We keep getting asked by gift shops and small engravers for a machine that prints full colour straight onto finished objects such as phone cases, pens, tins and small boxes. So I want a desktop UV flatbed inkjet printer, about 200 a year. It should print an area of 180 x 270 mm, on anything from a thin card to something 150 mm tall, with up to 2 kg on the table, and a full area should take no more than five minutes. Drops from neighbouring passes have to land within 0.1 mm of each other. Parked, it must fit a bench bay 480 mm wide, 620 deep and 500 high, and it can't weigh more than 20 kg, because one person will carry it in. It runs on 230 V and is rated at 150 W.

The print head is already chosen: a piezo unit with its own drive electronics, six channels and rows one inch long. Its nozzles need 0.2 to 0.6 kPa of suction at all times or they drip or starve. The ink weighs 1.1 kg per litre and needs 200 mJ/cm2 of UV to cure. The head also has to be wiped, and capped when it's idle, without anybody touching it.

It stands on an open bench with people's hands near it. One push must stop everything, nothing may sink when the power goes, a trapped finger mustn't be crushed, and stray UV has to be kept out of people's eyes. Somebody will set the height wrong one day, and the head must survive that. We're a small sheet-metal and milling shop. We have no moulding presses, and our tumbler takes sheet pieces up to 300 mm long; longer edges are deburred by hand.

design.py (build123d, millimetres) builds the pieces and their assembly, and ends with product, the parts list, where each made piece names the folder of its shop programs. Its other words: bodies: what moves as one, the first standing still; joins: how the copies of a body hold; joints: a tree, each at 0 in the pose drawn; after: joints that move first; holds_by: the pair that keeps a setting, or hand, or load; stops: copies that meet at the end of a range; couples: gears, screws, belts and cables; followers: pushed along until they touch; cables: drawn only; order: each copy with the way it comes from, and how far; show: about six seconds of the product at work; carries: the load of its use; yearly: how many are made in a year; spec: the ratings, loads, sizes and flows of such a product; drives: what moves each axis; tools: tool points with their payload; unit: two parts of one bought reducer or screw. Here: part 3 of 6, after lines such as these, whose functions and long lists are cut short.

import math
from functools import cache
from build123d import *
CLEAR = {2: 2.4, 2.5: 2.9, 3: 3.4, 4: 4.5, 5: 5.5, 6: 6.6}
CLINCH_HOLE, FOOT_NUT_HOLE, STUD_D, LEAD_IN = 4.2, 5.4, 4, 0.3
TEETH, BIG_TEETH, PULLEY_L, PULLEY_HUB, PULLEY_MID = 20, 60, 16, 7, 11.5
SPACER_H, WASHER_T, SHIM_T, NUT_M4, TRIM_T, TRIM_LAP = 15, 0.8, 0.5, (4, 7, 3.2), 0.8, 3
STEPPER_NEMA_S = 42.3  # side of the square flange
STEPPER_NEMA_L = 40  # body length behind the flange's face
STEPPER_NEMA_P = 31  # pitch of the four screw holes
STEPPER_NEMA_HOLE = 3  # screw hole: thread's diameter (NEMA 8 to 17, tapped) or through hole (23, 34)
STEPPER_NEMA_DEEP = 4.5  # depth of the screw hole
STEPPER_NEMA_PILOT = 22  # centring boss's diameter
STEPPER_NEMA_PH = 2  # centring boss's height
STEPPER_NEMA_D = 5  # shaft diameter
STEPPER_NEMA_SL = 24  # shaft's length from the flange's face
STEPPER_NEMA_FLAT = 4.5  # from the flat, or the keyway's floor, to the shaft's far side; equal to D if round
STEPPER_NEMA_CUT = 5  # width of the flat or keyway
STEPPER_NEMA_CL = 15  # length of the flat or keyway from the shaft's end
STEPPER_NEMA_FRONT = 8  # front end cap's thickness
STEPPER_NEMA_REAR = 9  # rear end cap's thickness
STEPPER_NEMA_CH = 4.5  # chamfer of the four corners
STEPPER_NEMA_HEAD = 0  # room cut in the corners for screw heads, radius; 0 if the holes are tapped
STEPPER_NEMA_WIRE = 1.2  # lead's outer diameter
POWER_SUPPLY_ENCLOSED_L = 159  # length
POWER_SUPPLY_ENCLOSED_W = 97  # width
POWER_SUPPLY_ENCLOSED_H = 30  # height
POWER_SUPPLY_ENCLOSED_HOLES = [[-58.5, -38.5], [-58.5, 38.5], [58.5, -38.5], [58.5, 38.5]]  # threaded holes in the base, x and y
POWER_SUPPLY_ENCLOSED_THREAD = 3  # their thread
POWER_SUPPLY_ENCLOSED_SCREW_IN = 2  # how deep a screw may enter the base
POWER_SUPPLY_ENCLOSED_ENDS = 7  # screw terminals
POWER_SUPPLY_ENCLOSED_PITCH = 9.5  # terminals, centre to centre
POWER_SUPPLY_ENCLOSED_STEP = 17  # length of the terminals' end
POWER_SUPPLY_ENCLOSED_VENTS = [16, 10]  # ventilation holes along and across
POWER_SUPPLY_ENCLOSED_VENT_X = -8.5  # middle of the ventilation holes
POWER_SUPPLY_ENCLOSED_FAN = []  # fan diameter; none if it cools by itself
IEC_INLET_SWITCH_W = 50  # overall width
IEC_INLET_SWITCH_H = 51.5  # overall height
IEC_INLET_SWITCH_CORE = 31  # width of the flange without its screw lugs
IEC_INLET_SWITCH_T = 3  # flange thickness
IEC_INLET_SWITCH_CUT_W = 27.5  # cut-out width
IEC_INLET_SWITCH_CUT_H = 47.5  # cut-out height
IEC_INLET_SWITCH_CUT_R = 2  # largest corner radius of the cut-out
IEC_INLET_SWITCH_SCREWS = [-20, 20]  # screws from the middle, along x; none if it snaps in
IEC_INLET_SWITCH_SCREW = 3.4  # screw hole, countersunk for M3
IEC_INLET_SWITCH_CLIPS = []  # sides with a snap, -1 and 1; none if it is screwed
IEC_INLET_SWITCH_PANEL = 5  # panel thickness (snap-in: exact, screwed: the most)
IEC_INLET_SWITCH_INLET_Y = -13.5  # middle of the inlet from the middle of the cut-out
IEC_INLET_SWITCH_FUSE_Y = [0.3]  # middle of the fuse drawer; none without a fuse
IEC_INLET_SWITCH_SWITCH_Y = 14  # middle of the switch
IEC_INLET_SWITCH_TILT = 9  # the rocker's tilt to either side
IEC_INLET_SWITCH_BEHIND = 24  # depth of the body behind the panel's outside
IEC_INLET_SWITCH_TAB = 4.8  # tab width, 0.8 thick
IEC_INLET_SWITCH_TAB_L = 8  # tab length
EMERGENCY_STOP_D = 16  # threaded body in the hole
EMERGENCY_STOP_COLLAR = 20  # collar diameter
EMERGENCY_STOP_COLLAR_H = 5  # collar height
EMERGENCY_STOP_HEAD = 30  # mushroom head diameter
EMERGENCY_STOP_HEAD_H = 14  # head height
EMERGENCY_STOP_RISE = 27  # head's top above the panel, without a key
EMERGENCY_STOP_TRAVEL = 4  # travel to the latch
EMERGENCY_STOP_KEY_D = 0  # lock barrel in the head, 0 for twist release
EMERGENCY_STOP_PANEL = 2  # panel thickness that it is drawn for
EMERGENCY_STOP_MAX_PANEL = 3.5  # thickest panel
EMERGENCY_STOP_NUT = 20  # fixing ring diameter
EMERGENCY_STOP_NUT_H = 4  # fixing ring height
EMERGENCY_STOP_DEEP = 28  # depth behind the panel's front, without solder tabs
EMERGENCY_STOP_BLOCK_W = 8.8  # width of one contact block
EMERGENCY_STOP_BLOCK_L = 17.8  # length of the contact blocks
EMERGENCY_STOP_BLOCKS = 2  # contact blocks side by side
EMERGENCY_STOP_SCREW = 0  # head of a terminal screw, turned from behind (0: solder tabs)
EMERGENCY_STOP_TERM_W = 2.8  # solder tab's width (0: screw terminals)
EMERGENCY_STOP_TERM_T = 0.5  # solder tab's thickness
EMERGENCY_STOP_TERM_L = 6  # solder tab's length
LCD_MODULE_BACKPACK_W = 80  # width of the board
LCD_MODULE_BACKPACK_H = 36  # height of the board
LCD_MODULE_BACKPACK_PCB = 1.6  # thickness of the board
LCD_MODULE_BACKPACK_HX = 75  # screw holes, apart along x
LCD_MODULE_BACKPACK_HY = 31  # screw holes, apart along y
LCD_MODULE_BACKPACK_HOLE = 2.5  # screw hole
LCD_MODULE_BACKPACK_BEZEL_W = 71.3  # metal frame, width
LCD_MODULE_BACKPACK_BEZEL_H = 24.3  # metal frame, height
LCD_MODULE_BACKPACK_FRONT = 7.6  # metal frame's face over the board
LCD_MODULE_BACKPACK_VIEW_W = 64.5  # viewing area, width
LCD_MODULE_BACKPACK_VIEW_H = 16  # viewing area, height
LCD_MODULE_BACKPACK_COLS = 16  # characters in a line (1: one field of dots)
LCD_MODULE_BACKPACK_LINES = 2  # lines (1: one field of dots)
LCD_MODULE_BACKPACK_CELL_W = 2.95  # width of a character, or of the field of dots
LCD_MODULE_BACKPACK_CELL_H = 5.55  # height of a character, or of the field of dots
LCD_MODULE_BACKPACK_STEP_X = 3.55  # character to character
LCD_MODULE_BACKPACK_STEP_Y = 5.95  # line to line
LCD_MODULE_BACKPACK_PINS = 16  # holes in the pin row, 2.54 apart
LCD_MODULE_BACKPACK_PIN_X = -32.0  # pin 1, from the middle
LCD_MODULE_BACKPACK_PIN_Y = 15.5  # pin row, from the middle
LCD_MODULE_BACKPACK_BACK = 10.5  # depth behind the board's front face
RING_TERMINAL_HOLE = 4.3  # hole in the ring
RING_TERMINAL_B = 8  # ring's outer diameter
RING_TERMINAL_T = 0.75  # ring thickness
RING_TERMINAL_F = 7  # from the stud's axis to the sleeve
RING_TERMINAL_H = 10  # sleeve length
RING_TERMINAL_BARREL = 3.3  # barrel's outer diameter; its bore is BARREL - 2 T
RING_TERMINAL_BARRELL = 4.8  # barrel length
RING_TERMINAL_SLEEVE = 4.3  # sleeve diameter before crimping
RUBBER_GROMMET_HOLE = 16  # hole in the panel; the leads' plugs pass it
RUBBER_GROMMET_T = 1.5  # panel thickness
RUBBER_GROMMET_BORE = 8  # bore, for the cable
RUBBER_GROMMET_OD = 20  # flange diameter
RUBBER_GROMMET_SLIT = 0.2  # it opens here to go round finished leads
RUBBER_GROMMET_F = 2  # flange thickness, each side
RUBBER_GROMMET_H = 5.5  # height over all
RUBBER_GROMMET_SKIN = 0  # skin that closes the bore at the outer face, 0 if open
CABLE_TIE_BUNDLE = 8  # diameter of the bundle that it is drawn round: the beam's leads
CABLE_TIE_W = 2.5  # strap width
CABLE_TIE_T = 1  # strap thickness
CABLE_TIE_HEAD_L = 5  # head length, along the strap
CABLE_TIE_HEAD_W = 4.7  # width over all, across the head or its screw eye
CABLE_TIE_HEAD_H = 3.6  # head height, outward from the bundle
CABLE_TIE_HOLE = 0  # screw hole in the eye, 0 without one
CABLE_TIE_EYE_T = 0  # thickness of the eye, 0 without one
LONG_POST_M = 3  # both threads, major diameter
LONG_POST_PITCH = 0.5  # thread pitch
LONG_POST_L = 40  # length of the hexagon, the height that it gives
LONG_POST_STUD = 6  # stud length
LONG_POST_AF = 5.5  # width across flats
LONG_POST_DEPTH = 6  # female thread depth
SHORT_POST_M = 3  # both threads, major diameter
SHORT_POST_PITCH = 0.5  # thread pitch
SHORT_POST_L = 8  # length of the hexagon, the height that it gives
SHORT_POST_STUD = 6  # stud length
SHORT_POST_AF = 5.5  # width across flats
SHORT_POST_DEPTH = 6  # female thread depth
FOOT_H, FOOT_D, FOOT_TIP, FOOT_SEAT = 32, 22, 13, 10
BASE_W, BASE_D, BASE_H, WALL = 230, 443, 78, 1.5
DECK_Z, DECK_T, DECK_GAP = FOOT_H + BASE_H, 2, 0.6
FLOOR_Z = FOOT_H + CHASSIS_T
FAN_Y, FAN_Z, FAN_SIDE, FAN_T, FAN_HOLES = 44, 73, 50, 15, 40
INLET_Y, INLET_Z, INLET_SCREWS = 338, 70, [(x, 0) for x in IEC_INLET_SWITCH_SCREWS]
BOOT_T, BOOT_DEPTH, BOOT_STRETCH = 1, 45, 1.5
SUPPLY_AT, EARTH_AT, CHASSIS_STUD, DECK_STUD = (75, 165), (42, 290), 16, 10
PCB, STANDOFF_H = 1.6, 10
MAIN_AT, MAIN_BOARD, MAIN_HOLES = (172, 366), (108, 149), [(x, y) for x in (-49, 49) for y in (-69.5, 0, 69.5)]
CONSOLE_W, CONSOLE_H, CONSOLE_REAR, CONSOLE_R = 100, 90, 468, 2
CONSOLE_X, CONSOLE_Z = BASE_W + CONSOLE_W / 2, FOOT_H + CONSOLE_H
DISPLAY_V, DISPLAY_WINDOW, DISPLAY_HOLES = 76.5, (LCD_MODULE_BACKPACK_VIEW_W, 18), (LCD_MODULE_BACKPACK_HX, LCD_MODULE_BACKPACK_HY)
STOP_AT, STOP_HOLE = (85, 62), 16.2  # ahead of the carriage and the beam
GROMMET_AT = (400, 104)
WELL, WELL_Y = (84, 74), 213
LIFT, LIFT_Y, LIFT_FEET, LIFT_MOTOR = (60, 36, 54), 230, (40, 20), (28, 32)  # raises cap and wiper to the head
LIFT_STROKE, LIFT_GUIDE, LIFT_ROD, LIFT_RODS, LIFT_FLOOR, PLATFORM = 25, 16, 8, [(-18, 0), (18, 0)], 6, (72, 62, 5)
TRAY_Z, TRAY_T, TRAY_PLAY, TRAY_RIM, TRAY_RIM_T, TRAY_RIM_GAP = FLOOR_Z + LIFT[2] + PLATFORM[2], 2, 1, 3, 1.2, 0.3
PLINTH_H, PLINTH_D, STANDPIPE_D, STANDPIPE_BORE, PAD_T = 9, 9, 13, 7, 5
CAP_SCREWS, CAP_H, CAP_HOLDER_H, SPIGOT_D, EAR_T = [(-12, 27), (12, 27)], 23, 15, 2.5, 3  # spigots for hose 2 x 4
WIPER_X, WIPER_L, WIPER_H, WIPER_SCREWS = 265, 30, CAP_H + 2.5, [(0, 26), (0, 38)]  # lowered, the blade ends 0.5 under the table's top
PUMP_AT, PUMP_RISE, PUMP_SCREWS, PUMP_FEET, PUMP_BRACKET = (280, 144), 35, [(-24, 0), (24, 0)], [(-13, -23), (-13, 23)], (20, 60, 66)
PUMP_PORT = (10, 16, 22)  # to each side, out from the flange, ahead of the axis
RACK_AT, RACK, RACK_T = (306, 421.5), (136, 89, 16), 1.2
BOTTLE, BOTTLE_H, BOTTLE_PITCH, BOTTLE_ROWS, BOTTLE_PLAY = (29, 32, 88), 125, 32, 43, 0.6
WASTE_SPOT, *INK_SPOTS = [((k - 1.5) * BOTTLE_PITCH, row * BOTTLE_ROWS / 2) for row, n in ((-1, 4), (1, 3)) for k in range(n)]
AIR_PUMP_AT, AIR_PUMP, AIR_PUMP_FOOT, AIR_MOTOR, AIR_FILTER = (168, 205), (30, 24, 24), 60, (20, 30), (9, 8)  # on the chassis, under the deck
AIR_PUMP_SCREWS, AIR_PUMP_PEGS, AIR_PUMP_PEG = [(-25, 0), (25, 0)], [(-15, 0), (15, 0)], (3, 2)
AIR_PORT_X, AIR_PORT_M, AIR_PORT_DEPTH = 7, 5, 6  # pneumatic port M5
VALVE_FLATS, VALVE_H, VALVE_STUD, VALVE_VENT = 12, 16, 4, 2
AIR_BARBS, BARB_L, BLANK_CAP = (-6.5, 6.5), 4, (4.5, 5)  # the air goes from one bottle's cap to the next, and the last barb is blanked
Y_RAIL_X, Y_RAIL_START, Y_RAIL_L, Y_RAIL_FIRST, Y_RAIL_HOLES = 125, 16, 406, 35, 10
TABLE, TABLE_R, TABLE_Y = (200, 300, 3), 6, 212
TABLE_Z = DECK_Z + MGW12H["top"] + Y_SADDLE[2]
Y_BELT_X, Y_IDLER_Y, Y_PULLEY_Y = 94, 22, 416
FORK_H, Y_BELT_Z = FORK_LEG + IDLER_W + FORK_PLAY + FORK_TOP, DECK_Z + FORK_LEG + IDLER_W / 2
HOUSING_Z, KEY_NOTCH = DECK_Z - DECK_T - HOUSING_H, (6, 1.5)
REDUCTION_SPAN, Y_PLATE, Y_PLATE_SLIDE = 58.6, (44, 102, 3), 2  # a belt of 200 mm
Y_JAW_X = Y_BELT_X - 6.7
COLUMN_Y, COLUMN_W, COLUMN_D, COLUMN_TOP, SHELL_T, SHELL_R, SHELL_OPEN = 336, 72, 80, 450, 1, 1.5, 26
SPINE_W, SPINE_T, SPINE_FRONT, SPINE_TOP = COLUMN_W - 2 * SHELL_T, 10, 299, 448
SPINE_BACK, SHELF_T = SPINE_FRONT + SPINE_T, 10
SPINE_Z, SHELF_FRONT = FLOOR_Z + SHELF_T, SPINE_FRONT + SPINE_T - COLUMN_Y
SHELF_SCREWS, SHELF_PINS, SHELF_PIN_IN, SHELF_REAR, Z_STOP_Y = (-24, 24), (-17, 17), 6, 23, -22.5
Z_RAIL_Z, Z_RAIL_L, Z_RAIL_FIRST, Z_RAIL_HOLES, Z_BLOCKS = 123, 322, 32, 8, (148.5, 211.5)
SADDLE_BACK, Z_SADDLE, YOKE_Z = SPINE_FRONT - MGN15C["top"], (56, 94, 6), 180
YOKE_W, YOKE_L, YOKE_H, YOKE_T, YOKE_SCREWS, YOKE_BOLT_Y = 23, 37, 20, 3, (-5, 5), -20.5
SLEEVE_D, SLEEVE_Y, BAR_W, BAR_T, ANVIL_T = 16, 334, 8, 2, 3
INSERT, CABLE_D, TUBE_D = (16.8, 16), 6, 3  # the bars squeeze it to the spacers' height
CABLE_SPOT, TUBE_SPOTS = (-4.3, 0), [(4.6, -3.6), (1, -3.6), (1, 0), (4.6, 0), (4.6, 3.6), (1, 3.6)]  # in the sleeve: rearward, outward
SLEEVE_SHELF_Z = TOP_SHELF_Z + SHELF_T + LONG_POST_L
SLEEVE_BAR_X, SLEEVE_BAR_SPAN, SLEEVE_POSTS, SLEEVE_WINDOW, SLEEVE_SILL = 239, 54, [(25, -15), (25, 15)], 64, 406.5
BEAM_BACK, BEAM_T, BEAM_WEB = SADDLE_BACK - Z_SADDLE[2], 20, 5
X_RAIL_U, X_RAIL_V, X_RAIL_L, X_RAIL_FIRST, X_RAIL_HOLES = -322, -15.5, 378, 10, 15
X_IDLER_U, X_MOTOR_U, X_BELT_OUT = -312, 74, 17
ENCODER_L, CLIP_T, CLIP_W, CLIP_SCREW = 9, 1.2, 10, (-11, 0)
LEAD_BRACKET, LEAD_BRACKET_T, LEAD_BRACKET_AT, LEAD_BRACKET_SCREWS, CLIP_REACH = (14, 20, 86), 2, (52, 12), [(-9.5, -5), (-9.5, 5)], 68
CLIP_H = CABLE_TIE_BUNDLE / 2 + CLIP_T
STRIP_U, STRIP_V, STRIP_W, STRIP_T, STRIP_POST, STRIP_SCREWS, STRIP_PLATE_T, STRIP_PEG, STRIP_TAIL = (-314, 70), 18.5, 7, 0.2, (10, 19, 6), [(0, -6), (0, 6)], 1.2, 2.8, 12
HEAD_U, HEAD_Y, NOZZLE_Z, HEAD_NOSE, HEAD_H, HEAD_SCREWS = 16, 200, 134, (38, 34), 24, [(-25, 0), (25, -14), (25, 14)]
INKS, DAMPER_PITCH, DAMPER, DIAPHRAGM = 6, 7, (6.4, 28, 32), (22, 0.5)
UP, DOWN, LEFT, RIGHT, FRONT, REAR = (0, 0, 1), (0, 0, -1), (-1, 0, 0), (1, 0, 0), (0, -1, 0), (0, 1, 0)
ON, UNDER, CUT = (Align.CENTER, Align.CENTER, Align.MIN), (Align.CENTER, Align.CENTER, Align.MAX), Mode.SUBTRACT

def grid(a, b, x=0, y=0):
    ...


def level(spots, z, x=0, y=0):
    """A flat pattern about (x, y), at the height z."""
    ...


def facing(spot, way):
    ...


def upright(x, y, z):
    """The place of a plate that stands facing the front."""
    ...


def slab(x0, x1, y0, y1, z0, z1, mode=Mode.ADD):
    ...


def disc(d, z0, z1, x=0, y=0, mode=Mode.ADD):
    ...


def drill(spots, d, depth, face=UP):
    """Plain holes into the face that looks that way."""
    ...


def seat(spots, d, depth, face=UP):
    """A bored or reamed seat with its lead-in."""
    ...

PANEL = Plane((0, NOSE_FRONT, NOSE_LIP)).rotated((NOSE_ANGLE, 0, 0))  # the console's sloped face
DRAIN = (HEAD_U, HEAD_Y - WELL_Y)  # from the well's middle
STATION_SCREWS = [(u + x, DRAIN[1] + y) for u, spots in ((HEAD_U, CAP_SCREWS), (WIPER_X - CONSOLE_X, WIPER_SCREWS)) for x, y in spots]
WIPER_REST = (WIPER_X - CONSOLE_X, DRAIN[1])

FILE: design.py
def make_fan(side, thick, holes, hole):
    with BuildPart() as fan:
        with BuildSketch():
            RectangleRounded(side, side, side / 14)
            Circle(0.47 * side, mode=CUT)
            with GridLocations(holes, holes, 2, 2):
                Circle(hole / 2, mode=CUT)
        extrude(amount=thick)
        disc(side / 2, 0, thick - 0.5)
        with PolarLocations(0.36 * side, 4, 45):  # struts
            Box(0.28 * side, 0.06 * side, 1.5, align=ON)
        with Locations((0, 0, thick / 2 + 0.8)), PolarLocations(0.325 * side, 7):  # blades
            Box(0.22 * side, 0.2 * side, 0.8, rotation=(45, 0, 0))
    return fan.part


def make_lift_base():
    (wide, deep, high), (side, long) = LIFT, LIFT_MOTOR
    with BuildPart() as base:
        Box(*LIFT, align=ON)
        slab(4 - wide / 2, wide / 2 - 4, -deep, deep / 2 - 4, LIFT_FLOOR, high - LIFT_GUIDE, CUT)
        slab(-side / 2, side / 2, deep / 2, deep / 2 + long, 1, 1 + side)
        drill(level(LIFT_RODS, high), LIFT_ROD + 0.06, LIFT_GUIDE)
        drill(level(grid(*LIFT_FEET), 0), 3, LIFT_FLOOR, DOWN)
    return base.part

def make_lift_platform():
    y, bar = LIFT_Y - WELL_Y, -PLATFORM[2] - LIFT_GUIDE - LIFT_STROKE
    with BuildPart() as platform:
        Box(*PLATFORM, align=UNDER)
        for x, _ in LIFT_RODS:
            disc(LIFT_ROD, bar, -PLATFORM[2], x, y)
        slab(6 - LIFT[0] / 2, LIFT[0] / 2 - 6, y - 6, y + 6, bar - 5, bar)  # the cross bar ends the stroke
        drill(level(STATION_SCREWS, 0), 3, PLATFORM[2])
        drill([(*DRAIN, 0)], STANDPIPE_D, PLATFORM[2])
    return platform.part


def make_cap_holder():
    with BuildPart() as holder:
        slab(-21, 21, -19, 19, 0, CAP_HOLDER_H)
        slab(-17, 17, 0, 32, 0, EAR_T)
        disc(SPIGOT_D, -8, 0)  # drain
        disc(1.5, -8, CAP_H, mode=CUT)
        drill(level(CAP_SCREWS, EAR_T), CLEAR[3], EAR_T)
    return holder.part


def make_cap_seal():
    with BuildPart() as seal:
        with BuildSketch(Plane.XY.offset(CAP_H)):
            RectangleRounded(HEAD_NOSE[0] - 3, HEAD_NOSE[1] - 2, 4)
        extrude(amount=CAP_HOLDER_H - CAP_H)
        with BuildSketch(Plane.XY.offset(CAP_H)):  # the pad lies below the lip
            RectangleRounded(HEAD_NOSE[0] - 6, HEAD_NOSE[1] - 5, 2.5)
        extrude(amount=-3, mode=CUT)
        disc(2, 0, CAP_H, mode=CUT)
    return seal.part


def make_wiper_holder():
    with BuildPart() as holder:
        slab(-4, 4, -18, 18, 0, CAP_HOLDER_H)
        slab(-4, 4, 0, 42, 0, EAR_T)
        drill(level(WIPER_SCREWS, EAR_T), CLEAR[3], EAR_T)
    return holder.part


def make_wiper_blade():
    with BuildPart() as blade:
        slab(-0.75, 0.75, -WIPER_L / 2, WIPER_L / 2, CAP_HOLDER_H, WIPER_H)
    return blade.part


def make_pump():
    with BuildPart() as pump:
        with BuildSketch():
            SlotOverall(56, 12)
        extrude(amount=EAR_T)
        disc(34, 0, 23)  # roller head
        disc(27.6, -42, 0)  # motor
        with Locations(*[facing((x, 0, PUMP_PORT[1]), REAR) for x in (-PUMP_PORT[0], PUMP_PORT[0])]):
            Cylinder(SPIGOT_D / 2, PUMP_PORT[2], align=ON)
        drill(level(PUMP_SCREWS, EAR_T), CLEAR[3], EAR_T)
    return pump.part


def make_air_pump():
    (_, deep, high), (d, long) = AIR_PUMP, AIR_MOTOR
    with BuildPart() as pump:
        Box(AIR_PUMP_FOOT, deep, EAR_T, align=ON)
        for x, y in AIR_PUMP_PEGS:
            disc(AIR_PUMP_PEG[0], -AIR_PUMP_PEG[1], 0, x, y)
        chamfer(pump.edges().group_by(Axis.Z)[0], 2 * LEAD_IN)
        Box(*AIR_PUMP, align=ON)
        with Locations(facing((0, deep / 2, high / 2), REAR)):
            Cylinder(d / 2, long, align=ON)  # motor
        disc(AIR_FILTER[0], high, high + AIR_FILTER[1], -AIR_PORT_X)  # inlet filter
        seat([(AIR_PORT_X, 0, high)], AIR_PORT_M, AIR_PORT_DEPTH)  # outlet
        drill(level(AIR_PUMP_SCREWS, EAR_T), CLEAR[3], EAR_T)
    return pump.part


def make_relief_valve():
    with BuildPart() as valve:
        with BuildSketch():
            RegularPolygon(VALVE_FLATS / 2, 6, major_radius=False)
        extrude(amount=VALVE_H)
        disc(AIR_PORT_M, -VALVE_STUD, 0)
        chamfer(valve.edges().group_by(Axis.Z)[0], LEAD_IN)
        disc(SPIGOT_D, VALVE_H, VALVE_H + BARB_L)
        Hole(0.75)
        drill([(0, VALVE_FLATS / 2, VALVE_H / 2)], VALVE_VENT, VALVE_VENT, REAR)  # spare air and bleed leave here
    return valve.part


def make_blanking_cap():
    with BuildPart() as cap:
        disc(BLANK_CAP[0], 0, BLANK_CAP[1])
        seat([(0, 0, 0)], SPIGOT_D - 0.2, BARB_L, DOWN)  # stretched over the barb
    return cap.part


def bottle_cap():
    disc(20, BOTTLE[2], BOTTLE_H)
    disc(24, BOTTLE_H - 22, BOTTLE_H)
    disc(5, BOTTLE_H, BOTTLE_H + 4)  # the tube's nipple


def make_ink_bottle():
    with BuildPart() as bottle:
        with BuildSketch():
            RectangleRounded(*BOTTLE[:2], 4)
        extrude(amount=BOTTLE[2] + 11)
        with BuildSketch(Plane.XZ):  # the shoulder
            Polygon((10, BOTTLE[2] + 11), (21, BOTTLE[2]), (30, BOTTLE[2]), (30, BOTTLE[2] + 11), align=None)
        revolve(axis=Axis.Z, mode=CUT)
        bottle_cap()
        for x in AIR_BARBS:
            disc(SPIGOT_D, BOTTLE_H, BOTTLE_H + BARB_L, x)
    return bottle.part


def make_waste_bottle():
    with BuildPart() as bottle:
        disc(BOTTLE[0], 0, BOTTLE[2] + 13)
        fillet(bottle.edges().filter_by(GeomType.CIRCLE), 3)
        bottle_cap()
    return bottle.part


def make_foot():
    with BuildPart() as foot:
        Cone(FOOT_TIP / 2, FOOT_D / 2, FOOT_H, align=ON)
        Hole(CLEAR[4] / 2)
        disc(8.5, 0, FOOT_H - FOOT_SEAT, mode=CUT)
    return foot.part


def make_edge_trim(window, t):
    """Lines the +x half of a window in a sheet that lies from z = 0 to t."""
    wide, high, r = window
    with BuildPart() as trim:
        with BuildSketch(Plane.XY.offset(-TRIM_T)):
            RectangleRounded(wide + 2 * TRIM_LAP, high + 2 * TRIM_LAP, r + TRIM_LAP)
            RectangleRounded(wide - 2 * TRIM_T, high - 2 * TRIM_T, r - TRIM_T, mode=CUT)
        extrude(amount=t + 2 * TRIM_T)
        with BuildSketch():
            Rectangle(2 * wide, 2 * high)
            RectangleRounded(*window, mode=CUT)
        extrude(amount=t, mode=CUT)
        split(bisect_by=Plane.YZ.offset(0.2))
    return trim.part


def make_lead_clamp():
    with BuildPart() as clamp:
        with Locations(facing((0, 0, CLIP_H), REAR)):
            Cylinder(CLIP_H, CLIP_W)
        slab(CLIP_SCREW[0] - CLIP_W / 2, 0, -CLIP_W / 2, CLIP_W / 2, 0, 2 * CLIP_T)  # its two ends, one on the other
        drill([(0, CLIP_W / 2, CLIP_H)], CABLE_TIE_BUNDLE, CLIP_W, REAR)
        drill([(*CLIP_SCREW, 2 * CLIP_T)], CLEAR[3], 2 * CLIP_T)
    return clamp.part


def make_cable_insert():
    with BuildPart() as insert:
        with BuildSketch(Plane.YZ):
            RectangleRounded(*INSERT, 2)
            with Locations(CABLE_SPOT):
                Circle(CABLE_D / 2, mode=CUT)
            with Locations(*TUBE_SPOTS):
                Circle(TUBE_D / 2, mode=CUT)
        extrude(amount=BAR_W / 2, both=True)
    return insert.part


def make_inlet_boot():
    wide, high, r = IEC_INLET_SWITCH_CUT_W - 0.4, IEC_INLET_SWITCH_CUT_H - 0.4, IEC_INLET_SWITCH_CUT_R + 0.3
    with BuildPart() as boot:
        with BuildSketch(Plane.XY.offset(-WALL)):
            RectangleRounded(wide + 2 * BOOT_T, high + 2 * BOOT_T, r + BOOT_T)
        extrude(amount=-BOOT_DEPTH)
        with BuildSketch(Plane.XY.offset(-WALL)):  # stretched over the inlet's body
            RectangleRounded(wide - BOOT_STRETCH, high - BOOT_STRETCH, r)
        extrude(amount=BOOT_T - BOOT_DEPTH, mode=CUT)
        drill(level([(-4, 17.5), (4, 17.5), (0, -11.5)], -WALL - BOOT_DEPTH), 3.2, BOOT_T, DOWN)  # each wire is held in line with its tab
    return boot.part


def stepper_nema_helper(top, tall):
    """A length of the body behind the flange, with room for the screw heads."""
    with BuildPart() as block:
        with Locations((0, 0, top - tall / 2)):
            Box(STEPPER_NEMA_S, STEPPER_NEMA_S, tall)
        chamfer(block.edges().filter_by(Axis.Z), STEPPER_NEMA_CH)
        if STEPPER_NEMA_HEAD:
            for a in (45, 135, 225, 315):
                with Locations(Location((0, 0, 0), (0, 0, a)) * Location((STEPPER_NEMA_P * 0.7071, 0, top - tall / 2))):
                    Cylinder(STEPPER_NEMA_HEAD, tall, mode=Mode.SUBTRACT)
                    Box(STEPPER_NEMA_S, 2 * STEPPER_NEMA_HEAD, tall, align=(Align.MIN, Align.CENTER, Align.CENTER), mode=Mode.SUBTRACT)
    return block.part


def make_stepper_nema_caps():
    with BuildPart() as caps:
        with Locations((0, 0, -STEPPER_NEMA_FRONT / 2)):
            Box(STEPPER_NEMA_S, STEPPER_NEMA_S, STEPPER_NEMA_FRONT)
        chamfer(caps.edges().filter_by(Axis.Z), STEPPER_NEMA_CH)
        with Locations((0, 0, STEPPER_NEMA_PH / 2)):
            Cylinder(STEPPER_NEMA_PILOT / 2, STEPPER_NEMA_PH)
        with Locations((0, 0, STEPPER_NEMA_PH)):
            Hole(STEPPER_NEMA_D / 2 + 0.1, STEPPER_NEMA_PH + STEPPER_NEMA_FRONT - 1)
            CounterBoreHole(STEPPER_NEMA_D / 2 + 0.1, STEPPER_NEMA_D * 0.9, 0.6, STEPPER_NEMA_PH + 1)  # shallow recess in front of the bearing
        with Locations(*[(x, y, 0) for x in (-STEPPER_NEMA_P / 2, STEPPER_NEMA_P / 2) for y in (-STEPPER_NEMA_P / 2, STEPPER_NEMA_P / 2)]):
            Hole(STEPPER_NEMA_HOLE / 2, STEPPER_NEMA_DEEP)
        add(stepper_nema_helper(STEPPER_NEMA_REAR - STEPPER_NEMA_L, STEPPER_NEMA_REAR))
        with Locations((0, -STEPPER_NEMA_S / 2, STEPPER_NEMA_REAR * 0.6 - STEPPER_NEMA_L)):
            Box(4 * STEPPER_NEMA_WIRE + 1.5, 4, STEPPER_NEMA_WIRE + 1.5, mode=Mode.SUBTRACT)  # where the leads come out
        if not STEPPER_NEMA_HEAD:
            with Locations(*[(x, y, -STEPPER_NEMA_L + 0.6) for x in (-STEPPER_NEMA_P / 2, STEPPER_NEMA_P / 2) for y in (-STEPPER_NEMA_P / 2, STEPPER_NEMA_P / 2)]):
                Cylinder((STEPPER_NEMA_S - STEPPER_NEMA_P) / 4, 1.2, mode=Mode.SUBTRACT)  # the case screws' heads lie in these
    return caps.part


def make_stepper_nema_stator():
    return stepper_nema_helper(-STEPPER_NEMA_FRONT, STEPPER_NEMA_L - STEPPER_NEMA_FRONT - STEPPER_NEMA_REAR)


def make_stepper_nema_shaft():
    low = 1.2 - STEPPER_NEMA_FRONT
    with BuildPart() as shaft:
        with Locations((0, 0, (STEPPER_NEMA_SL + low) / 2)):
            Cylinder(STEPPER_NEMA_D / 2, STEPPER_NEMA_SL - low)
        chamfer(shaft.edges().group_by(Axis.Z)[-1], 0.06 * STEPPER_NEMA_D)
        if STEPPER_NEMA_FLAT < STEPPER_NEMA_D:
            with Locations((0, STEPPER_NEMA_FLAT - STEPPER_NEMA_D / 2, STEPPER_NEMA_SL - STEPPER_NEMA_CL / 2)):
                Box(STEPPER_NEMA_CUT, STEPPER_NEMA_D, STEPPER_NEMA_CL, align=(Align.CENTER, Align.MIN, Align.CENTER), mode=Mode.SUBTRACT)
    return shaft.part


def make_stepper_nema_leads():
    with BuildPart() as leads:
        with Locations(*[Location((k * STEPPER_NEMA_WIRE * 1.05, -STEPPER_NEMA_S / 2 - 5, STEPPER_NEMA_REAR * 0.6 - STEPPER_NEMA_L), (90, 0, 0)) for k in (-1.5, -0.5, 0.5, 1.5)]):
            Cylinder(STEPPER_NEMA_WIRE / 2, 14)
    return leads.part


def make_power_supply_enclosed_supply():
    edge = POWER_SUPPLY_ENCLOSED_L / 2 - POWER_SUPPLY_ENCLOSED_STEP  # the cover ends here, the terminals begin
    side = -POWER_SUPPLY_ENCLOSED_W / 2 + 3 + POWER_SUPPLY_ENCLOSED_ENDS * POWER_SUPPLY_ENCLOSED_PITCH / 2  # middle of the terminals
    low = Align.CENTER, Align.CENTER, Align.MIN
    with BuildPart() as supply:
        with Locations((-POWER_SUPPLY_ENCLOSED_STEP / 2, 0, 0)):
            Box(POWER_SUPPLY_ENCLOSED_L - POWER_SUPPLY_ENCLOSED_STEP, POWER_SUPPLY_ENCLOSED_W, POWER_SUPPLY_ENCLOSED_H, align=low)
        Box(POWER_SUPPLY_ENCLOSED_L, POWER_SUPPLY_ENCLOSED_W, 1.5, align=low)
        with Locations((edge + POWER_SUPPLY_ENCLOSED_STEP / 2 - 1, side, 0)):
            Box(POWER_SUPPLY_ENCLOSED_STEP - 2, POWER_SUPPLY_ENCLOSED_ENDS * POWER_SUPPLY_ENCLOSED_PITCH + 1.5, POWER_SUPPLY_ENCLOSED_H - 13, align=low)
        with Locations(*[(edge + POWER_SUPPLY_ENCLOSED_STEP / 2 - 1, side + (k - POWER_SUPPLY_ENCLOSED_ENDS / 2) * POWER_SUPPLY_ENCLOSED_PITCH, 0) for k in range(POWER_SUPPLY_ENCLOSED_ENDS + 1)]):
            Box(POWER_SUPPLY_ENCLOSED_STEP - 2, 1.5, POWER_SUPPLY_ENCLOSED_H - 5, align=low)
        with Locations(*[(edge + POWER_SUPPLY_ENCLOSED_STEP / 2, side + (k + 0.5 - POWER_SUPPLY_ENCLOSED_ENDS / 2) * POWER_SUPPLY_ENCLOSED_PITCH, POWER_SUPPLY_ENCLOSED_H - 13) for k in range(POWER_SUPPLY_ENCLOSED_ENDS)]):
            Cylinder(POWER_SUPPLY_ENCLOSED_PITCH * 0.35, 2.5, align=low)  # terminal screws
        with Locations(*[(edge + POWER_SUPPLY_ENCLOSED_STEP / 2, side + (k + 0.5 - POWER_SUPPLY_ENCLOSED_ENDS / 2) * POWER_SUPPLY_ENCLOSED_PITCH, POWER_SUPPLY_ENCLOSED_H - 10.5) for k in range(POWER_SUPPLY_ENCLOSED_ENDS)]):
            Box(POWER_SUPPLY_ENCLOSED_PITCH * 0.6, 1, 1.6, mode=Mode.SUBTRACT)
        with Locations(Location((edge, POWER_SUPPLY_ENCLOSED_W / 2 - 5, POWER_SUPPLY_ENCLOSED_H / 2), (0, 90, 0))):
            Cylinder(2.5, 4, align=low)  # trims the output voltage
        with Locations((POWER_SUPPLY_ENCLOSED_VENT_X, 0, POWER_SUPPLY_ENCLOSED_H)):
            with GridLocations(8, 8, *POWER_SUPPLY_ENCLOSED_VENTS):
                Cylinder(2.5, 2, mode=Mode.SUBTRACT)
        for fan in POWER_SUPPLY_ENCLOSED_FAN:
            with BuildSketch(Plane.XY.offset(POWER_SUPPLY_ENCLOSED_H)):
                with Locations((-POWER_SUPPLY_ENCLOSED_L / 2 + fan / 2 + 8, 0)):
                    for r in (1, 0.78, 0.56):
                        Circle(r * fan / 2)
                        Circle(r * fan / 2 - 4, mode=Mode.SUBTRACT)
                    Rectangle(fan, 3, mode=Mode.SUBTRACT)
                    Rectangle(3, fan, mode=Mode.SUBTRACT)
            extrude(amount=-1, mode=Mode.SUBTRACT)
        with Locations(*[(x, y, 0) for x, y in POWER_SUPPLY_ENCLOSED_HOLES]):
            Cylinder(POWER_SUPPLY_ENCLOSED_THREAD / 2, POWER_SUPPLY_ENCLOSED_SCREW_IN, align=low, mode=Mode.SUBTRACT)
    return supply.part


def make_power_supply_enclosed_terminal_cover():
    edge = POWER_SUPPLY_ENCLOSED_L / 2 - POWER_SUPPLY_ENCLOSED_STEP
    with BuildPart() as cover:
        with Locations((edge + 0.3, -POWER_SUPPLY_ENCLOSED_W / 2 + 3 + POWER_SUPPLY_ENCLOSED_ENDS * POWER_SUPPLY_ENCLOSED_PITCH / 2, POWER_SUPPLY_ENCLOSED_H - 0.5)):
            Box(POWER_SUPPLY_ENCLOSED_STEP - 0.3, POWER_SUPPLY_ENCLOSED_ENDS * POWER_SUPPLY_ENCLOSED_PITCH + 1.5, 1.2, align=(Align.MIN, Align.CENTER, Align.MAX))
        with Locations((POWER_SUPPLY_ENCLOSED_L / 2, -POWER_SUPPLY_ENCLOSED_W / 2 + 3 + POWER_SUPPLY_ENCLOSED_ENDS * POWER_SUPPLY_ENCLOSED_PITCH / 2, POWER_SUPPLY_ENCLOSED_H - 0.5)):
            Box(1.2, POWER_SUPPLY_ENCLOSED_ENDS * POWER_SUPPLY_ENCLOSED_PITCH + 1.5, 7, align=(Align.MAX, Align.CENTER, Align.MAX))
    return cover.part


def make_iec_inlet_switch_inlet():
    floor = IEC_INLET_SWITCH_T - 16.5  # the pins stand on it
    with BuildPart() as inlet:
        with BuildSketch():
            RectangleRounded(IEC_INLET_SWITCH_CORE, IEC_INLET_SWITCH_H, 2)
            for x in IEC_INLET_SWITCH_SCREWS:
                with Locations((x, 0)):
                    Circle(IEC_INLET_SWITCH_W / 2 - abs(x))
            make_hull()
        extrude(amount=IEC_INLET_SWITCH_T)
        with BuildSketch():
            RectangleRounded(IEC_INLET_SWITCH_CUT_W - 0.4, IEC_INLET_SWITCH_CUT_H - 0.4, IEC_INLET_SWITCH_CUT_R + 0.3)
        extrude(amount=-IEC_INLET_SWITCH_BEHIND)
        with BuildSketch(Plane.XY.offset(IEC_INLET_SWITCH_T)):
            with Locations((0, IEC_INLET_SWITCH_INLET_Y)):
                Polygon((-12.3, -8.3), (12.3, -8.3), (12.3, 3.3), (7.3, 8.3), (-7.3, 8.3), (-12.3, 3.3), align=None)
        extrude(amount=-16.5, mode=Mode.SUBTRACT)
        with Locations((-7, IEC_INLET_SWITCH_INLET_Y - 2, floor - 0.5), (7, IEC_INLET_SWITCH_INLET_Y - 2, floor - 0.5), (0, IEC_INLET_SWITCH_INLET_Y + 2, floor - 0.5)):
            Box(2, 4, 15.5, align=(Align.CENTER, Align.CENTER, Align.MIN))
        with Locations((-7, IEC_INLET_SWITCH_INLET_Y - 2, -IEC_INLET_SWITCH_BEHIND), (7, IEC_INLET_SWITCH_INLET_Y - 2, -IEC_INLET_SWITCH_BEHIND), (0, IEC_INLET_SWITCH_INLET_Y + 2, -IEC_INLET_SWITCH_BEHIND), *[(x, IEC_INLET_SWITCH_SWITCH_Y + y, -IEC_INLET_SWITCH_BEHIND) for x in (-4, 4) for y in (-3.5, 3.5)]):
            Box(0.8, IEC_INLET_SWITCH_TAB, 2 * IEC_INLET_SWITCH_TAB_L)
        with Locations((0, IEC_INLET_SWITCH_SWITCH_Y, IEC_INLET_SWITCH_T)):
            Box(19.2, 13, 18, mode=Mode.SUBTRACT)  # the rocker's well
        for x in IEC_INLET_SWITCH_SCREWS:
            with Locations((x, 0, IEC_INLET_SWITCH_T)):
                CounterSinkHole(IEC_INLET_SWITCH_SCREW / 2, 3.2)
        for side in IEC_INLET_SWITCH_CLIPS:  # snaps that spring out behind the panel
            with BuildSketch(Plane.XZ):
                Polygon((side * (IEC_INLET_SWITCH_CUT_W / 2 - 0.5), -IEC_INLET_SWITCH_PANEL - 0.1), (side * (IEC_INLET_SWITCH_CUT_W / 2 + 1), -IEC_INLET_SWITCH_PANEL - 0.1), (side * (IEC_INLET_SWITCH_CUT_W / 2 - 0.5), -IEC_INLET_SWITCH_PANEL - 7), align=None)
            extrude(amount=4, both=True)
        for y in IEC_INLET_SWITCH_FUSE_Y:
            with BuildSketch(Plane.XY.offset(IEC_INLET_SWITCH_T)):
                with Locations((0, y)):
                    Rectangle(24, 8)
                    Rectangle(23, 7, mode=Mode.SUBTRACT)
                with Locations((0, y - 3)):
                    Rectangle(7, 2)  # notch to pull the drawer out
            extrude(amount=-1.5, mode=Mode.SUBTRACT)
    return inlet.part


def make_iec_inlet_switch_rocker():
    with BuildPart() as rocker:
        with BuildSketch(Plane.XZ):
            Polygon((-8.8, 3.2), (0, 1.8), (8.8, 3.2), (8.2, -3), (-8.2, -3), align=None)
        extrude(amount=6.3, both=True)
    return rocker.part.moved(Location((0, IEC_INLET_SWITCH_SWITCH_Y, IEC_INLET_SWITCH_T - 1), (0, -IEC_INLET_SWITCH_TILT, 0)))


def make_emergency_stop_body():
    with BuildPart() as body:
        Cylinder(EMERGENCY_STOP_COLLAR / 2, EMERGENCY_STOP_COLLAR_H, align=(Align.CENTER, Align.CENTER, Align.MIN))
        fillet(body.edges().group_by(Axis.Z)[-1], 1.2)
        Cylinder(EMERGENCY_STOP_D / 2, EMERGENCY_STOP_MAX_PANEL + EMERGENCY_STOP_NUT_H + 2, rotation=(180, 0, 0), align=(Align.CENTER, Align.CENTER, Align.MIN))
        with Locations((0, 0, EMERGENCY_STOP_COLLAR_H)):
            Cylinder(0.41 * EMERGENCY_STOP_D + 0.15, 2 * EMERGENCY_STOP_TRAVEL + 2, mode=Mode.SUBTRACT)  # the head's stem slides here
    return body.part


def make_emergency_stop_head():
    with BuildPart() as head:
        with Locations((0, 0, EMERGENCY_STOP_RISE - EMERGENCY_STOP_HEAD_H / 2)):
            Cylinder(EMERGENCY_STOP_HEAD / 2, EMERGENCY_STOP_HEAD_H)
        fillet(head.edges().group_by(Axis.Z)[-1], 0.5 * EMERGENCY_STOP_HEAD_H)
        fillet(head.edges().group_by(Axis.Z)[0], 1.5)
        with Locations((0, 0, EMERGENCY_STOP_COLLAR_H - 0.8)):
            Cylinder(0.41 * EMERGENCY_STOP_D, EMERGENCY_STOP_RISE - EMERGENCY_STOP_COLLAR_H - 2, align=(Align.CENTER, Align.CENTER, Align.MIN))
        if EMERGENCY_STOP_KEY_D:
            with Locations((0, 0, EMERGENCY_STOP_RISE - 1)):
                Cylinder(EMERGENCY_STOP_KEY_D / 2, 5, align=(Align.CENTER, Align.CENTER, Align.MIN))
            with Locations((0, 0, EMERGENCY_STOP_RISE + 4)):
                Box(2, 0.55 * EMERGENCY_STOP_KEY_D, 6, mode=Mode.SUBTRACT)  # keyway
        else:
            with BuildSketch(Plane.XY.offset(EMERGENCY_STOP_RISE)):  # arrows that show the way to turn
                for a in (0, 120, 240):
                    SlotArc(CenterArc((0, 0), 0.19 * EMERGENCY_STOP_HEAD, a, 60), 0.035 * EMERGENCY_STOP_HEAD)
                    with Locations(Location((0.19 * EMERGENCY_STOP_HEAD * math.cos(math.radians(a)), 0.19 * EMERGENCY_STOP_HEAD * math.sin(math.radians(a)), 0), (0, 0, a + 30))):
                        RegularPolygon(0.07 * EMERGENCY_STOP_HEAD, 3)
            extrude(amount=-0.7, mode=Mode.SUBTRACT)
    return head.part


def make_emergency_stop_nut():
    with BuildPart() as nut:
        with Locations((0, 0, -EMERGENCY_STOP_PANEL - EMERGENCY_STOP_NUT_H / 2)):
            Cylinder(EMERGENCY_STOP_NUT / 2, EMERGENCY_STOP_NUT_H)
            with PolarLocations(EMERGENCY_STOP_NUT / 2, 12):
                Cylinder(0.05 * EMERGENCY_STOP_NUT, EMERGENCY_STOP_NUT_H, mode=Mode.SUBTRACT)
            Cylinder(EMERGENCY_STOP_D / 2, EMERGENCY_STOP_NUT_H, mode=Mode.SUBTRACT)
    return nut.part


def make_emergency_stop_contacts():
    top = -EMERGENCY_STOP_MAX_PANEL - EMERGENCY_STOP_NUT_H - 2
    with BuildPart() as contacts:
        with Locations((0, 0, top - 3)):
            Box(EMERGENCY_STOP_COLLAR, EMERGENCY_STOP_COLLAR, 6)  # coupling on the body's end
        fillet(contacts.edges().filter_by(Axis.Z), 2)
        with Locations((0, 0, (top - 6 - EMERGENCY_STOP_DEEP) / 2)):
            with GridLocations(EMERGENCY_STOP_BLOCK_W, 0, EMERGENCY_STOP_BLOCKS, 1):
                Box(EMERGENCY_STOP_BLOCK_W - 0.3, EMERGENCY_STOP_BLOCK_L, EMERGENCY_STOP_DEEP + top - 6)
        if EMERGENCY_STOP_SCREW:
            with GridLocations(EMERGENCY_STOP_BLOCK_W, EMERGENCY_STOP_BLOCK_L, EMERGENCY_STOP_BLOCKS, 2):
                with Locations((0, 0, 8 - EMERGENCY_STOP_DEEP)):
                    Box(4.5, 12, 4.5, mode=Mode.SUBTRACT)  # the wire goes in at the block's end
            with GridLocations(EMERGENCY_STOP_BLOCK_W, EMERGENCY_STOP_BLOCK_L - 10, EMERGENCY_STOP_BLOCKS, 2):
                with Locations((0, 0, -EMERGENCY_STOP_DEEP)):
                    Cylinder(EMERGENCY_STOP_SCREW / 2 + 0.5, 6, mode=Mode.SUBTRACT)
                with Locations((0, 0, 2.2 - EMERGENCY_STOP_DEEP)):
                    Cylinder(EMERGENCY_STOP_SCREW / 2, 2.4)  # terminal screw, sunk
                with Locations((0, 0, 1 - EMERGENCY_STOP_DEEP)):
                    Box(EMERGENCY_STOP_SCREW, 1, 1.6, mode=Mode.SUBTRACT)
        else:
            with Locations((0, 0, -EMERGENCY_STOP_DEEP - EMERGENCY_STOP_TERM_L / 2)):
                with GridLocations(EMERGENCY_STOP_BLOCK_W, EMERGENCY_STOP_BLOCK_L - 1.6 * EMERGENCY_STOP_TERM_W, EMERGENCY_STOP_BLOCKS, 2):
                    Box(EMERGENCY_STOP_TERM_W, EMERGENCY_STOP_TERM_T, EMERGENCY_STOP_TERM_L)
    return contacts.part


def make_lcd_module_backpack_board():
    with BuildPart() as board:
        with Locations((0, 0, -LCD_MODULE_BACKPACK_PCB / 2)):
            Box(LCD_MODULE_BACKPACK_W, LCD_MODULE_BACKPACK_H, LCD_MODULE_BACKPACK_PCB)
        with GridLocations(LCD_MODULE_BACKPACK_HX, LCD_MODULE_BACKPACK_HY, 2, 2):
            Hole(LCD_MODULE_BACKPACK_HOLE / 2)
        with Locations(*[(LCD_MODULE_BACKPACK_PIN_X + 2.54 * i, LCD_MODULE_BACKPACK_PIN_Y, 0) for i in range(LCD_MODULE_BACKPACK_PINS)]):
            Hole(0.5)
    return board.part


def make_lcd_module_backpack_bezel():
    with BuildPart() as bezel:
        with Locations((0, 0, LCD_MODULE_BACKPACK_FRONT / 2)):
            Box(LCD_MODULE_BACKPACK_BEZEL_W, LCD_MODULE_BACKPACK_BEZEL_H, LCD_MODULE_BACKPACK_FRONT)
        with Locations((0, 0, LCD_MODULE_BACKPACK_FRONT / 2 - 0.25)):
            Box(LCD_MODULE_BACKPACK_BEZEL_W - 1, LCD_MODULE_BACKPACK_BEZEL_H - 1, LCD_MODULE_BACKPACK_FRONT - 0.5, mode=Mode.SUBTRACT)
        with Locations((0, 0, LCD_MODULE_BACKPACK_FRONT)):
            Box(LCD_MODULE_BACKPACK_VIEW_W, LCD_MODULE_BACKPACK_VIEW_H, 2, mode=Mode.SUBTRACT)
    return bezel.part


def make_lcd_module_backpack_screen():
    with BuildPart() as screen:
        with Locations((0, 0, LCD_MODULE_BACKPACK_FRONT / 2 - 0.25)):
            Box(LCD_MODULE_BACKPACK_BEZEL_W - 1, LCD_MODULE_BACKPACK_BEZEL_H - 1, LCD_MODULE_BACKPACK_FRONT - 0.5)  # the glass and the light guide behind it
        with Locations((0, 0, LCD_MODULE_BACKPACK_FRONT - 0.5)):
            with GridLocations(LCD_MODULE_BACKPACK_STEP_X, LCD_MODULE_BACKPACK_STEP_Y, LCD_MODULE_BACKPACK_COLS, LCD_MODULE_BACKPACK_LINES):
                Box(LCD_MODULE_BACKPACK_CELL_W, LCD_MODULE_BACKPACK_CELL_H, 0.5)
    return screen.part


def make_lcd_module_backpack_backpack():
    x, y, back = LCD_MODULE_BACKPACK_PIN_X + 19.05, LCD_MODULE_BACKPACK_PIN_Y - 7.7, -LCD_MODULE_BACKPACK_PCB - 2.5
    with BuildPart() as backpack:
        with Locations((x, LCD_MODULE_BACKPACK_PIN_Y, -LCD_MODULE_BACKPACK_PCB - 1.25)):
            Box(40.6, 2.5, 2.5)  # the pin header's strip
        with Locations(*[(LCD_MODULE_BACKPACK_PIN_X + 2.54 * i, LCD_MODULE_BACKPACK_PIN_Y, -3.4) for i in range(LCD_MODULE_BACKPACK_PINS)]):
            Box(0.6, 0.6, 8.2)
        with Locations((x, y, back - 0.8)):
            Box(41.5, 19, 1.6)
        with Locations((x + 7, y - 1, back - 1.6 - (LCD_MODULE_BACKPACK_BACK - LCD_MODULE_BACKPACK_PCB - 4.1) / 2)):
            Box(6.5, 6.5, LCD_MODULE_BACKPACK_BACK - LCD_MODULE_BACKPACK_PCB - 4.1)  # contrast trimmer
        with Locations((x + 7, y - 1, -LCD_MODULE_BACKPACK_BACK)):
            Cylinder(1.8, 0.8, mode=Mode.SUBTRACT)
        with Locations((x - 6, y - 1, back - 2.8)):
            Box(7.5, 10.3, 2.4)
        with Locations((x - 18.5, y, back - 2.85), (x + 19, y - 3, back - 2.85)):
            Box(2.5, 10.16, 2.5)
        with Locations(*[(x - 24, y + 2.54 * (i - 1.5), back - 2.85) for i in range(4)]):
            Box(9, 0.6, 0.6)  # ground, supply, data, clock
    return backpack.part


def make_ring_terminal_terminal():
    with BuildPart() as terminal:
        with BuildSketch():
            Circle(RING_TERMINAL_B / 2)
            with Locations((RING_TERMINAL_F / 2 - 0.1, 0)):
                Rectangle(RING_TERMINAL_F - 0.2, 0.85 * RING_TERMINAL_BARREL)  # the neck, which runs into the barrel
            Circle(RING_TERMINAL_HOLE / 2, mode=Mode.SUBTRACT)
        extrude(amount=RING_TERMINAL_T)
        with BuildSketch(Plane.YZ.offset(RING_TERMINAL_F - 0.8)):
            with Locations((0, RING_TERMINAL_BARREL / 2)):
                Circle(RING_TERMINAL_BARREL / 2)
                Circle(RING_TERMINAL_BARREL / 2 - RING_TERMINAL_T, mode=Mode.SUBTRACT)
        extrude(amount=RING_TERMINAL_BARRELL)
    return terminal.part

def make_ring_terminal_sleeve():
    with BuildPart() as sleeve:
        with BuildSketch(Plane.YZ.offset(RING_TERMINAL_F)):
            with Locations((0, RING_TERMINAL_BARREL / 2)):
                Circle(RING_TERMINAL_SLEEVE / 2)
                Circle(RING_TERMINAL_BARREL / 2 + 0.03, mode=Mode.SUBTRACT)
        extrude(amount=RING_TERMINAL_H)
        fillet(sleeve.edges().filter_by(GeomType.CIRCLE).group_by(Axis.X)[-1].sort_by(SortBy.RADIUS)[-1], 0.2)
    return sleeve.part


def make_rubber_grommet_grommet():
    with BuildPart() as grommet:
        with Locations((0, 0, RUBBER_GROMMET_F / 2), (0, 0, -RUBBER_GROMMET_T - RUBBER_GROMMET_F / 2)):
            Cylinder(RUBBER_GROMMET_OD / 2, RUBBER_GROMMET_F)
        fillet(grommet.edges(), 0.4 * RUBBER_GROMMET_F)
        with Locations((0, 0, -RUBBER_GROMMET_T / 2)):
            Cylinder(RUBBER_GROMMET_HOLE / 2, RUBBER_GROMMET_T)  # the groove that the panel sits in
        with Locations((0, 0, RUBBER_GROMMET_F - RUBBER_GROMMET_SKIN)):
            Cylinder(RUBBER_GROMMET_BORE / 2, RUBBER_GROMMET_H - RUBBER_GROMMET_SKIN, align=(Align.CENTER, Align.CENTER, Align.MAX), mode=Mode.SUBTRACT)
        rims = grommet.edges().filter_by(GeomType.CIRCLE).filter_by(lambda e: abs(e.radius - RUBBER_GROMMET_BORE / 2) < 0.01).sort_by(Axis.Z)
        fillet(rims[:1] if RUBBER_GROMMET_SKIN else rims, 0.2 * RUBBER_GROMMET_F)
        slab(-RUBBER_GROMMET_OD, 0, -RUBBER_GROMMET_SLIT / 2, RUBBER_GROMMET_SLIT / 2, -RUBBER_GROMMET_H, RUBBER_GROMMET_H, CUT)
    return grommet.part


def make_cable_tie_tie(bundle):
    r = bundle / 2
    with BuildPart() as tie:
        with Locations((-r - CABLE_TIE_T / 2, 0, -r - CABLE_TIE_HEAD_H / 2)):
            Box(CABLE_TIE_HEAD_L, CABLE_TIE_HEAD_W, CABLE_TIE_HEAD_H)
            fillet(tie.edges().filter_by(Axis.Z), CABLE_TIE_HEAD_L / 5)
            fillet(tie.faces().sort_by(Axis.Z)[0].edges(), CABLE_TIE_T / 3)
            Box(CABLE_TIE_T * 2, CABLE_TIE_W + 0.6, CABLE_TIE_HEAD_H, mode=Mode.SUBTRACT)  # the slot for the tail
            Box(CABLE_TIE_T, CABLE_TIE_W, CABLE_TIE_HEAD_H)  # the tail, cut flush
        with BuildSketch(Plane.XZ):  # the strap leaves the head sideways and comes back down into it
            Circle(r + CABLE_TIE_T)
            with Locations((-(r + CABLE_TIE_T) / 2, -(r + CABLE_TIE_T) / 2)):
                Rectangle(r + CABLE_TIE_T, r + CABLE_TIE_T)
            Circle(r, mode=Mode.SUBTRACT)
            with Locations((-r / 2, -r / 2)):
                Rectangle(r, r, mode=Mode.SUBTRACT)
        extrude(amount=CABLE_TIE_W / 2, both=True)
        if CABLE_TIE_HOLE:  # the screw eye below the head, its back flush with the head's side, so that the tail runs along the wall
            with BuildSketch(Plane((-r - CABLE_TIE_T / 2 - CABLE_TIE_HEAD_L / 2, 0, -r - CABLE_TIE_HEAD_H - CABLE_TIE_HOLE), (0, 1, 0), (1, 0, 0))):
                Circle(CABLE_TIE_HOLE)
                with Locations((0, CABLE_TIE_HOLE / 2 + 0.5)):
                    Rectangle(1.4 * CABLE_TIE_HOLE, CABLE_TIE_HOLE + 1)
                Circle(CABLE_TIE_HOLE / 2, mode=Mode.SUBTRACT)
            extrude(amount=CABLE_TIE_EYE_T)
    return tie.part


def make_long_post_standoff():
    up, down = (Align.CENTER, Align.CENTER, Align.MIN), (Align.CENTER, Align.CENTER, Align.MAX)
    with BuildPart() as standoff:
        Cylinder(0.59 * LONG_POST_AF, LONG_POST_L, align=up)
        chamfer(standoff.edges().filter_by(GeomType.CIRCLE), 0.08 * LONG_POST_AF)  # turned ends, which cut the hexagon's corners
        with BuildSketch():
            RegularPolygon(LONG_POST_AF / 2, 6, major_radius=False, rotation=30)
        extrude(amount=LONG_POST_L, mode=Mode.INTERSECT)
        with Locations((0, 0, LONG_POST_L)):
            Cylinder(LONG_POST_M / 2, LONG_POST_DEPTH, align=down, mode=Mode.SUBTRACT)  # female thread, at its major diameter
        Cylinder(LONG_POST_M / 2 - 0.65 * LONG_POST_PITCH, 1.5 * LONG_POST_PITCH, align=down)  # undercut
        with Locations((0, 0, -1.5 * LONG_POST_PITCH)):
            Cylinder(LONG_POST_M / 2, LONG_POST_STUD - 1.5 * LONG_POST_PITCH, align=down)  # stud
        chamfer(standoff.edges().group_by(Axis.Z)[0], 0.6 * LONG_POST_PITCH)
    return standoff.part


def make_short_post_standoff():
    up, down = (Align.CENTER, Align.CENTER, Align.MIN), (Align.CENTER, Align.CENTER, Align.MAX)
    with BuildPart() as standoff:
        Cylinder(0.59 * SHORT_POST_AF, SHORT_POST_L, align=up)
        chamfer(standoff.edges().filter_by(GeomType.CIRCLE), 0.08 * SHORT_POST_AF)  # turned ends, which cut the hexagon's corners
        with BuildSketch():
            RegularPolygon(SHORT_POST_AF / 2, 6, major_radius=False, rotation=30)
        extrude(amount=SHORT_POST_L, mode=Mode.INTERSECT)
        with Locations((0, 0, SHORT_POST_L)):
            Cylinder(SHORT_POST_M / 2, SHORT_POST_DEPTH, align=down, mode=Mode.SUBTRACT)  # female thread, at its major diameter
        Cylinder(SHORT_POST_M / 2 - 0.65 * SHORT_POST_PITCH, 1.5 * SHORT_POST_PITCH, align=down)  # undercut
        with Locations((0, 0, -1.5 * SHORT_POST_PITCH)):
            Cylinder(SHORT_POST_M / 2, SHORT_POST_STUD - 1.5 * SHORT_POST_PITCH, align=down)  # stud
        chamfer(standoff.edges().group_by(Axis.Z)[0], 0.6 * SHORT_POST_PITCH)
    return standoff.part


# ---- Places

BASE_AT = Pos(0, 0, FOOT_H)
DECK_AT = Pos(0, 0, DECK_Z)
CONSOLE_AT = Pos(CONSOLE_X, 0, FOOT_H)
PANEL_AT = CONSOLE_AT * Location(PANEL)
FLIP = Rot(180, 0, 0)
FAN_AT = facing((WALL, FAN_Y, FAN_Z), RIGHT)
INLET_AT = Location(Plane((0, INLET_Y, INLET_Z), DOWN, LEFT))
SUPPLY_PLACE = Pos(*SUPPLY_AT, FLOOR_Z) * Rot(0, 0, 90)
MAIN_PLACE = Pos(*MAIN_AT, FOOT_H + STANDOFF_H)
DISPLAY_AT = PANEL_AT * Pos(0, DISPLAY_V, -STANDOFF_H)
STOP_PLACE = facing((BASE_W + CONSOLE_W, *STOP_AT), RIGHT)
GROMMET_PLACE = facing((BASE_W + CONSOLE_W, *GROMMET_AT), RIGHT)
TIE_AT = GROMMET_PLACE * Pos(0, 0, -WALL - RUBBER_GROMMET_F - CABLE_TIE_HEAD_W / 2) * Rot(90, 0, 0)
MAINS_TIE_AT = Pos(63.5, 286, 62)  # a mains wire that leaves its terminal hangs on the other
# The earth studs stand in bare spots. The mains earth has a nut of its own, under the supply's and the deck's.
EARTH_PLACE, DECK_EARTH_PLACE, EARTH_SET = Pos(*EARTH_AT, FLOOR_Z), Pos(*EARTH_AT, DECK_Z - DECK_T) * FLIP, WASHER_T + RING_TERMINAL_T + NUT_M4[2]
TERMINALS_AT = [place * Pos(0, 0, z) * Rot(0, 0, turn) for place, z, turn in
                ((EARTH_PLACE, WASHER_T, 90), (EARTH_PLACE, EARTH_SET, 0), (EARTH_PLACE, EARTH_SET + RING_TERMINAL_T, 180), (DECK_EARTH_PLACE, WASHER_T, 180))]
WASHERS_AT = [EARTH_PLACE, TERMINALS_AT[2] * Pos(0, 0, RING_TERMINAL_T), DECK_EARTH_PLACE]
EARTH_NUTS_AT = [TERMINALS_AT[0] * Pos(0, 0, RING_TERMINAL_T), WASHERS_AT[1] * Pos(0, 0, WASHER_T), TERMINALS_AT[3] * Pos(0, 0, RING_TERMINAL_T)]
LIFT_AT = Pos(CONSOLE_X, LIFT_Y, FLOOR_Z)
TRAY_AT = Pos(CONSOLE_X, WELL_Y, TRAY_Z)
CAP_AT, WIPER_AT = TRAY_AT * Pos(*DRAIN, PLINTH_H), TRAY_AT * Pos(*WIPER_REST, PLINTH_H)
PUMP_BRACKET_AT = Pos(*PUMP_AT, FLOOR_Z)
PUMP_PLACE = PUMP_BRACKET_AT * Location(Plane((0, 0, PUMP_RISE), UP, RIGHT))  # its ports face the opening under the console
RACK_PLACE = Pos(*RACK_AT, CONSOLE_Z)
AIR_PUMP_PLACE = Pos(*AIR_PUMP_AT, FLOOR_Z)
VALVE_AT = AIR_PUMP_PLACE * Pos(AIR_PORT_X, 0, AIR_PUMP[2])
BARBS_AT = [RACK_PLACE * Pos(x + u, y, TRAY_T + BOTTLE_H) for x, y in INK_SPOTS for u in AIR_BARBS]
AIR_CHAIN = BARBS_AT[:INKS] + BARBS_AT[INKS:][::-1]  # to the right along the front row, and back along the rear one

Y_RAIL_AT = Pos(Y_RAIL_X, Y_RAIL_START, DECK_Z) * Rot(0, 0, 90)
FORK_AT = Pos(Y_BELT_X, Y_IDLER_Y, DECK_Z)
HOUSING_AT = Pos(Y_BELT_X, Y_PULLEY_Y, HOUSING_Z)
Y_MOTOR_AT = HOUSING_AT * Pos(0, -REDUCTION_SPAN) * FLIP
Y_PULLEY_AT = Pos(Y_BELT_X, Y_PULLEY_Y, Y_BELT_Z - PULLEY_MID)
BIG_PULLEY_AT = HOUSING_AT * FLIP * Pos(0, 0, STEPPER_NEMA_SL - PULLEY_L)
SMALL_PULLEY_AT = Y_MOTOR_AT * Pos(0, 0, STEPPER_NEMA_SL - PULLEY_L)
TABLE_AT = Pos(Y_RAIL_X, TABLE_Y, TABLE_Z)
Y_CLAMP_AT = Location(Plane((Y_JAW_X, TABLE_Y, Y_BELT_Z), FRONT, RIGHT))

column = lambda z: Pos(CONSOLE_X, COLUMN_Y, z)
SPINE_AT = upright(CONSOLE_X, SPINE_BACK, SPINE_Z)
Z_RAIL_AT = upright(CONSOLE_X, SPINE_FRONT, Z_RAIL_Z) * Rot(0, 0, 90)
SADDLE_AT = upright(CONSOLE_X, SADDLE_BACK, YOKE_Z)
NUT_AT = column(YOKE_Z - YOKE_H / 2)
SLEEVE_SHELF_AT = Pos(SLEEVE_BAR_X, SLEEVE_Y, SLEEVE_SHELF_Z)
GUARD_AT = upright(CONSOLE_X, COLUMN_Y + SHELF_REAR + SHELL_T, 0)

BEAM_AT = upright(CONSOLE_X, BEAM_BACK, YOKE_Z)
X_RAIL_AT = BEAM_AT * Pos(X_RAIL_U, X_RAIL_V, BEAM_T)
SERVO_AT = BEAM_AT * Pos(X_MOTOR_U, 0)
X_PULLEY_AT = SERVO_AT * Pos(0, 0, X_BELT_OUT - PULLEY_MID)
STRIP_POSTS_AT = [BEAM_AT * Pos(u, STRIP_V, BEAM_WEB) for u in STRIP_U]
LEAD_BRACKET_PLACE = BEAM_AT * Pos(*LEAD_BRACKET_AT)
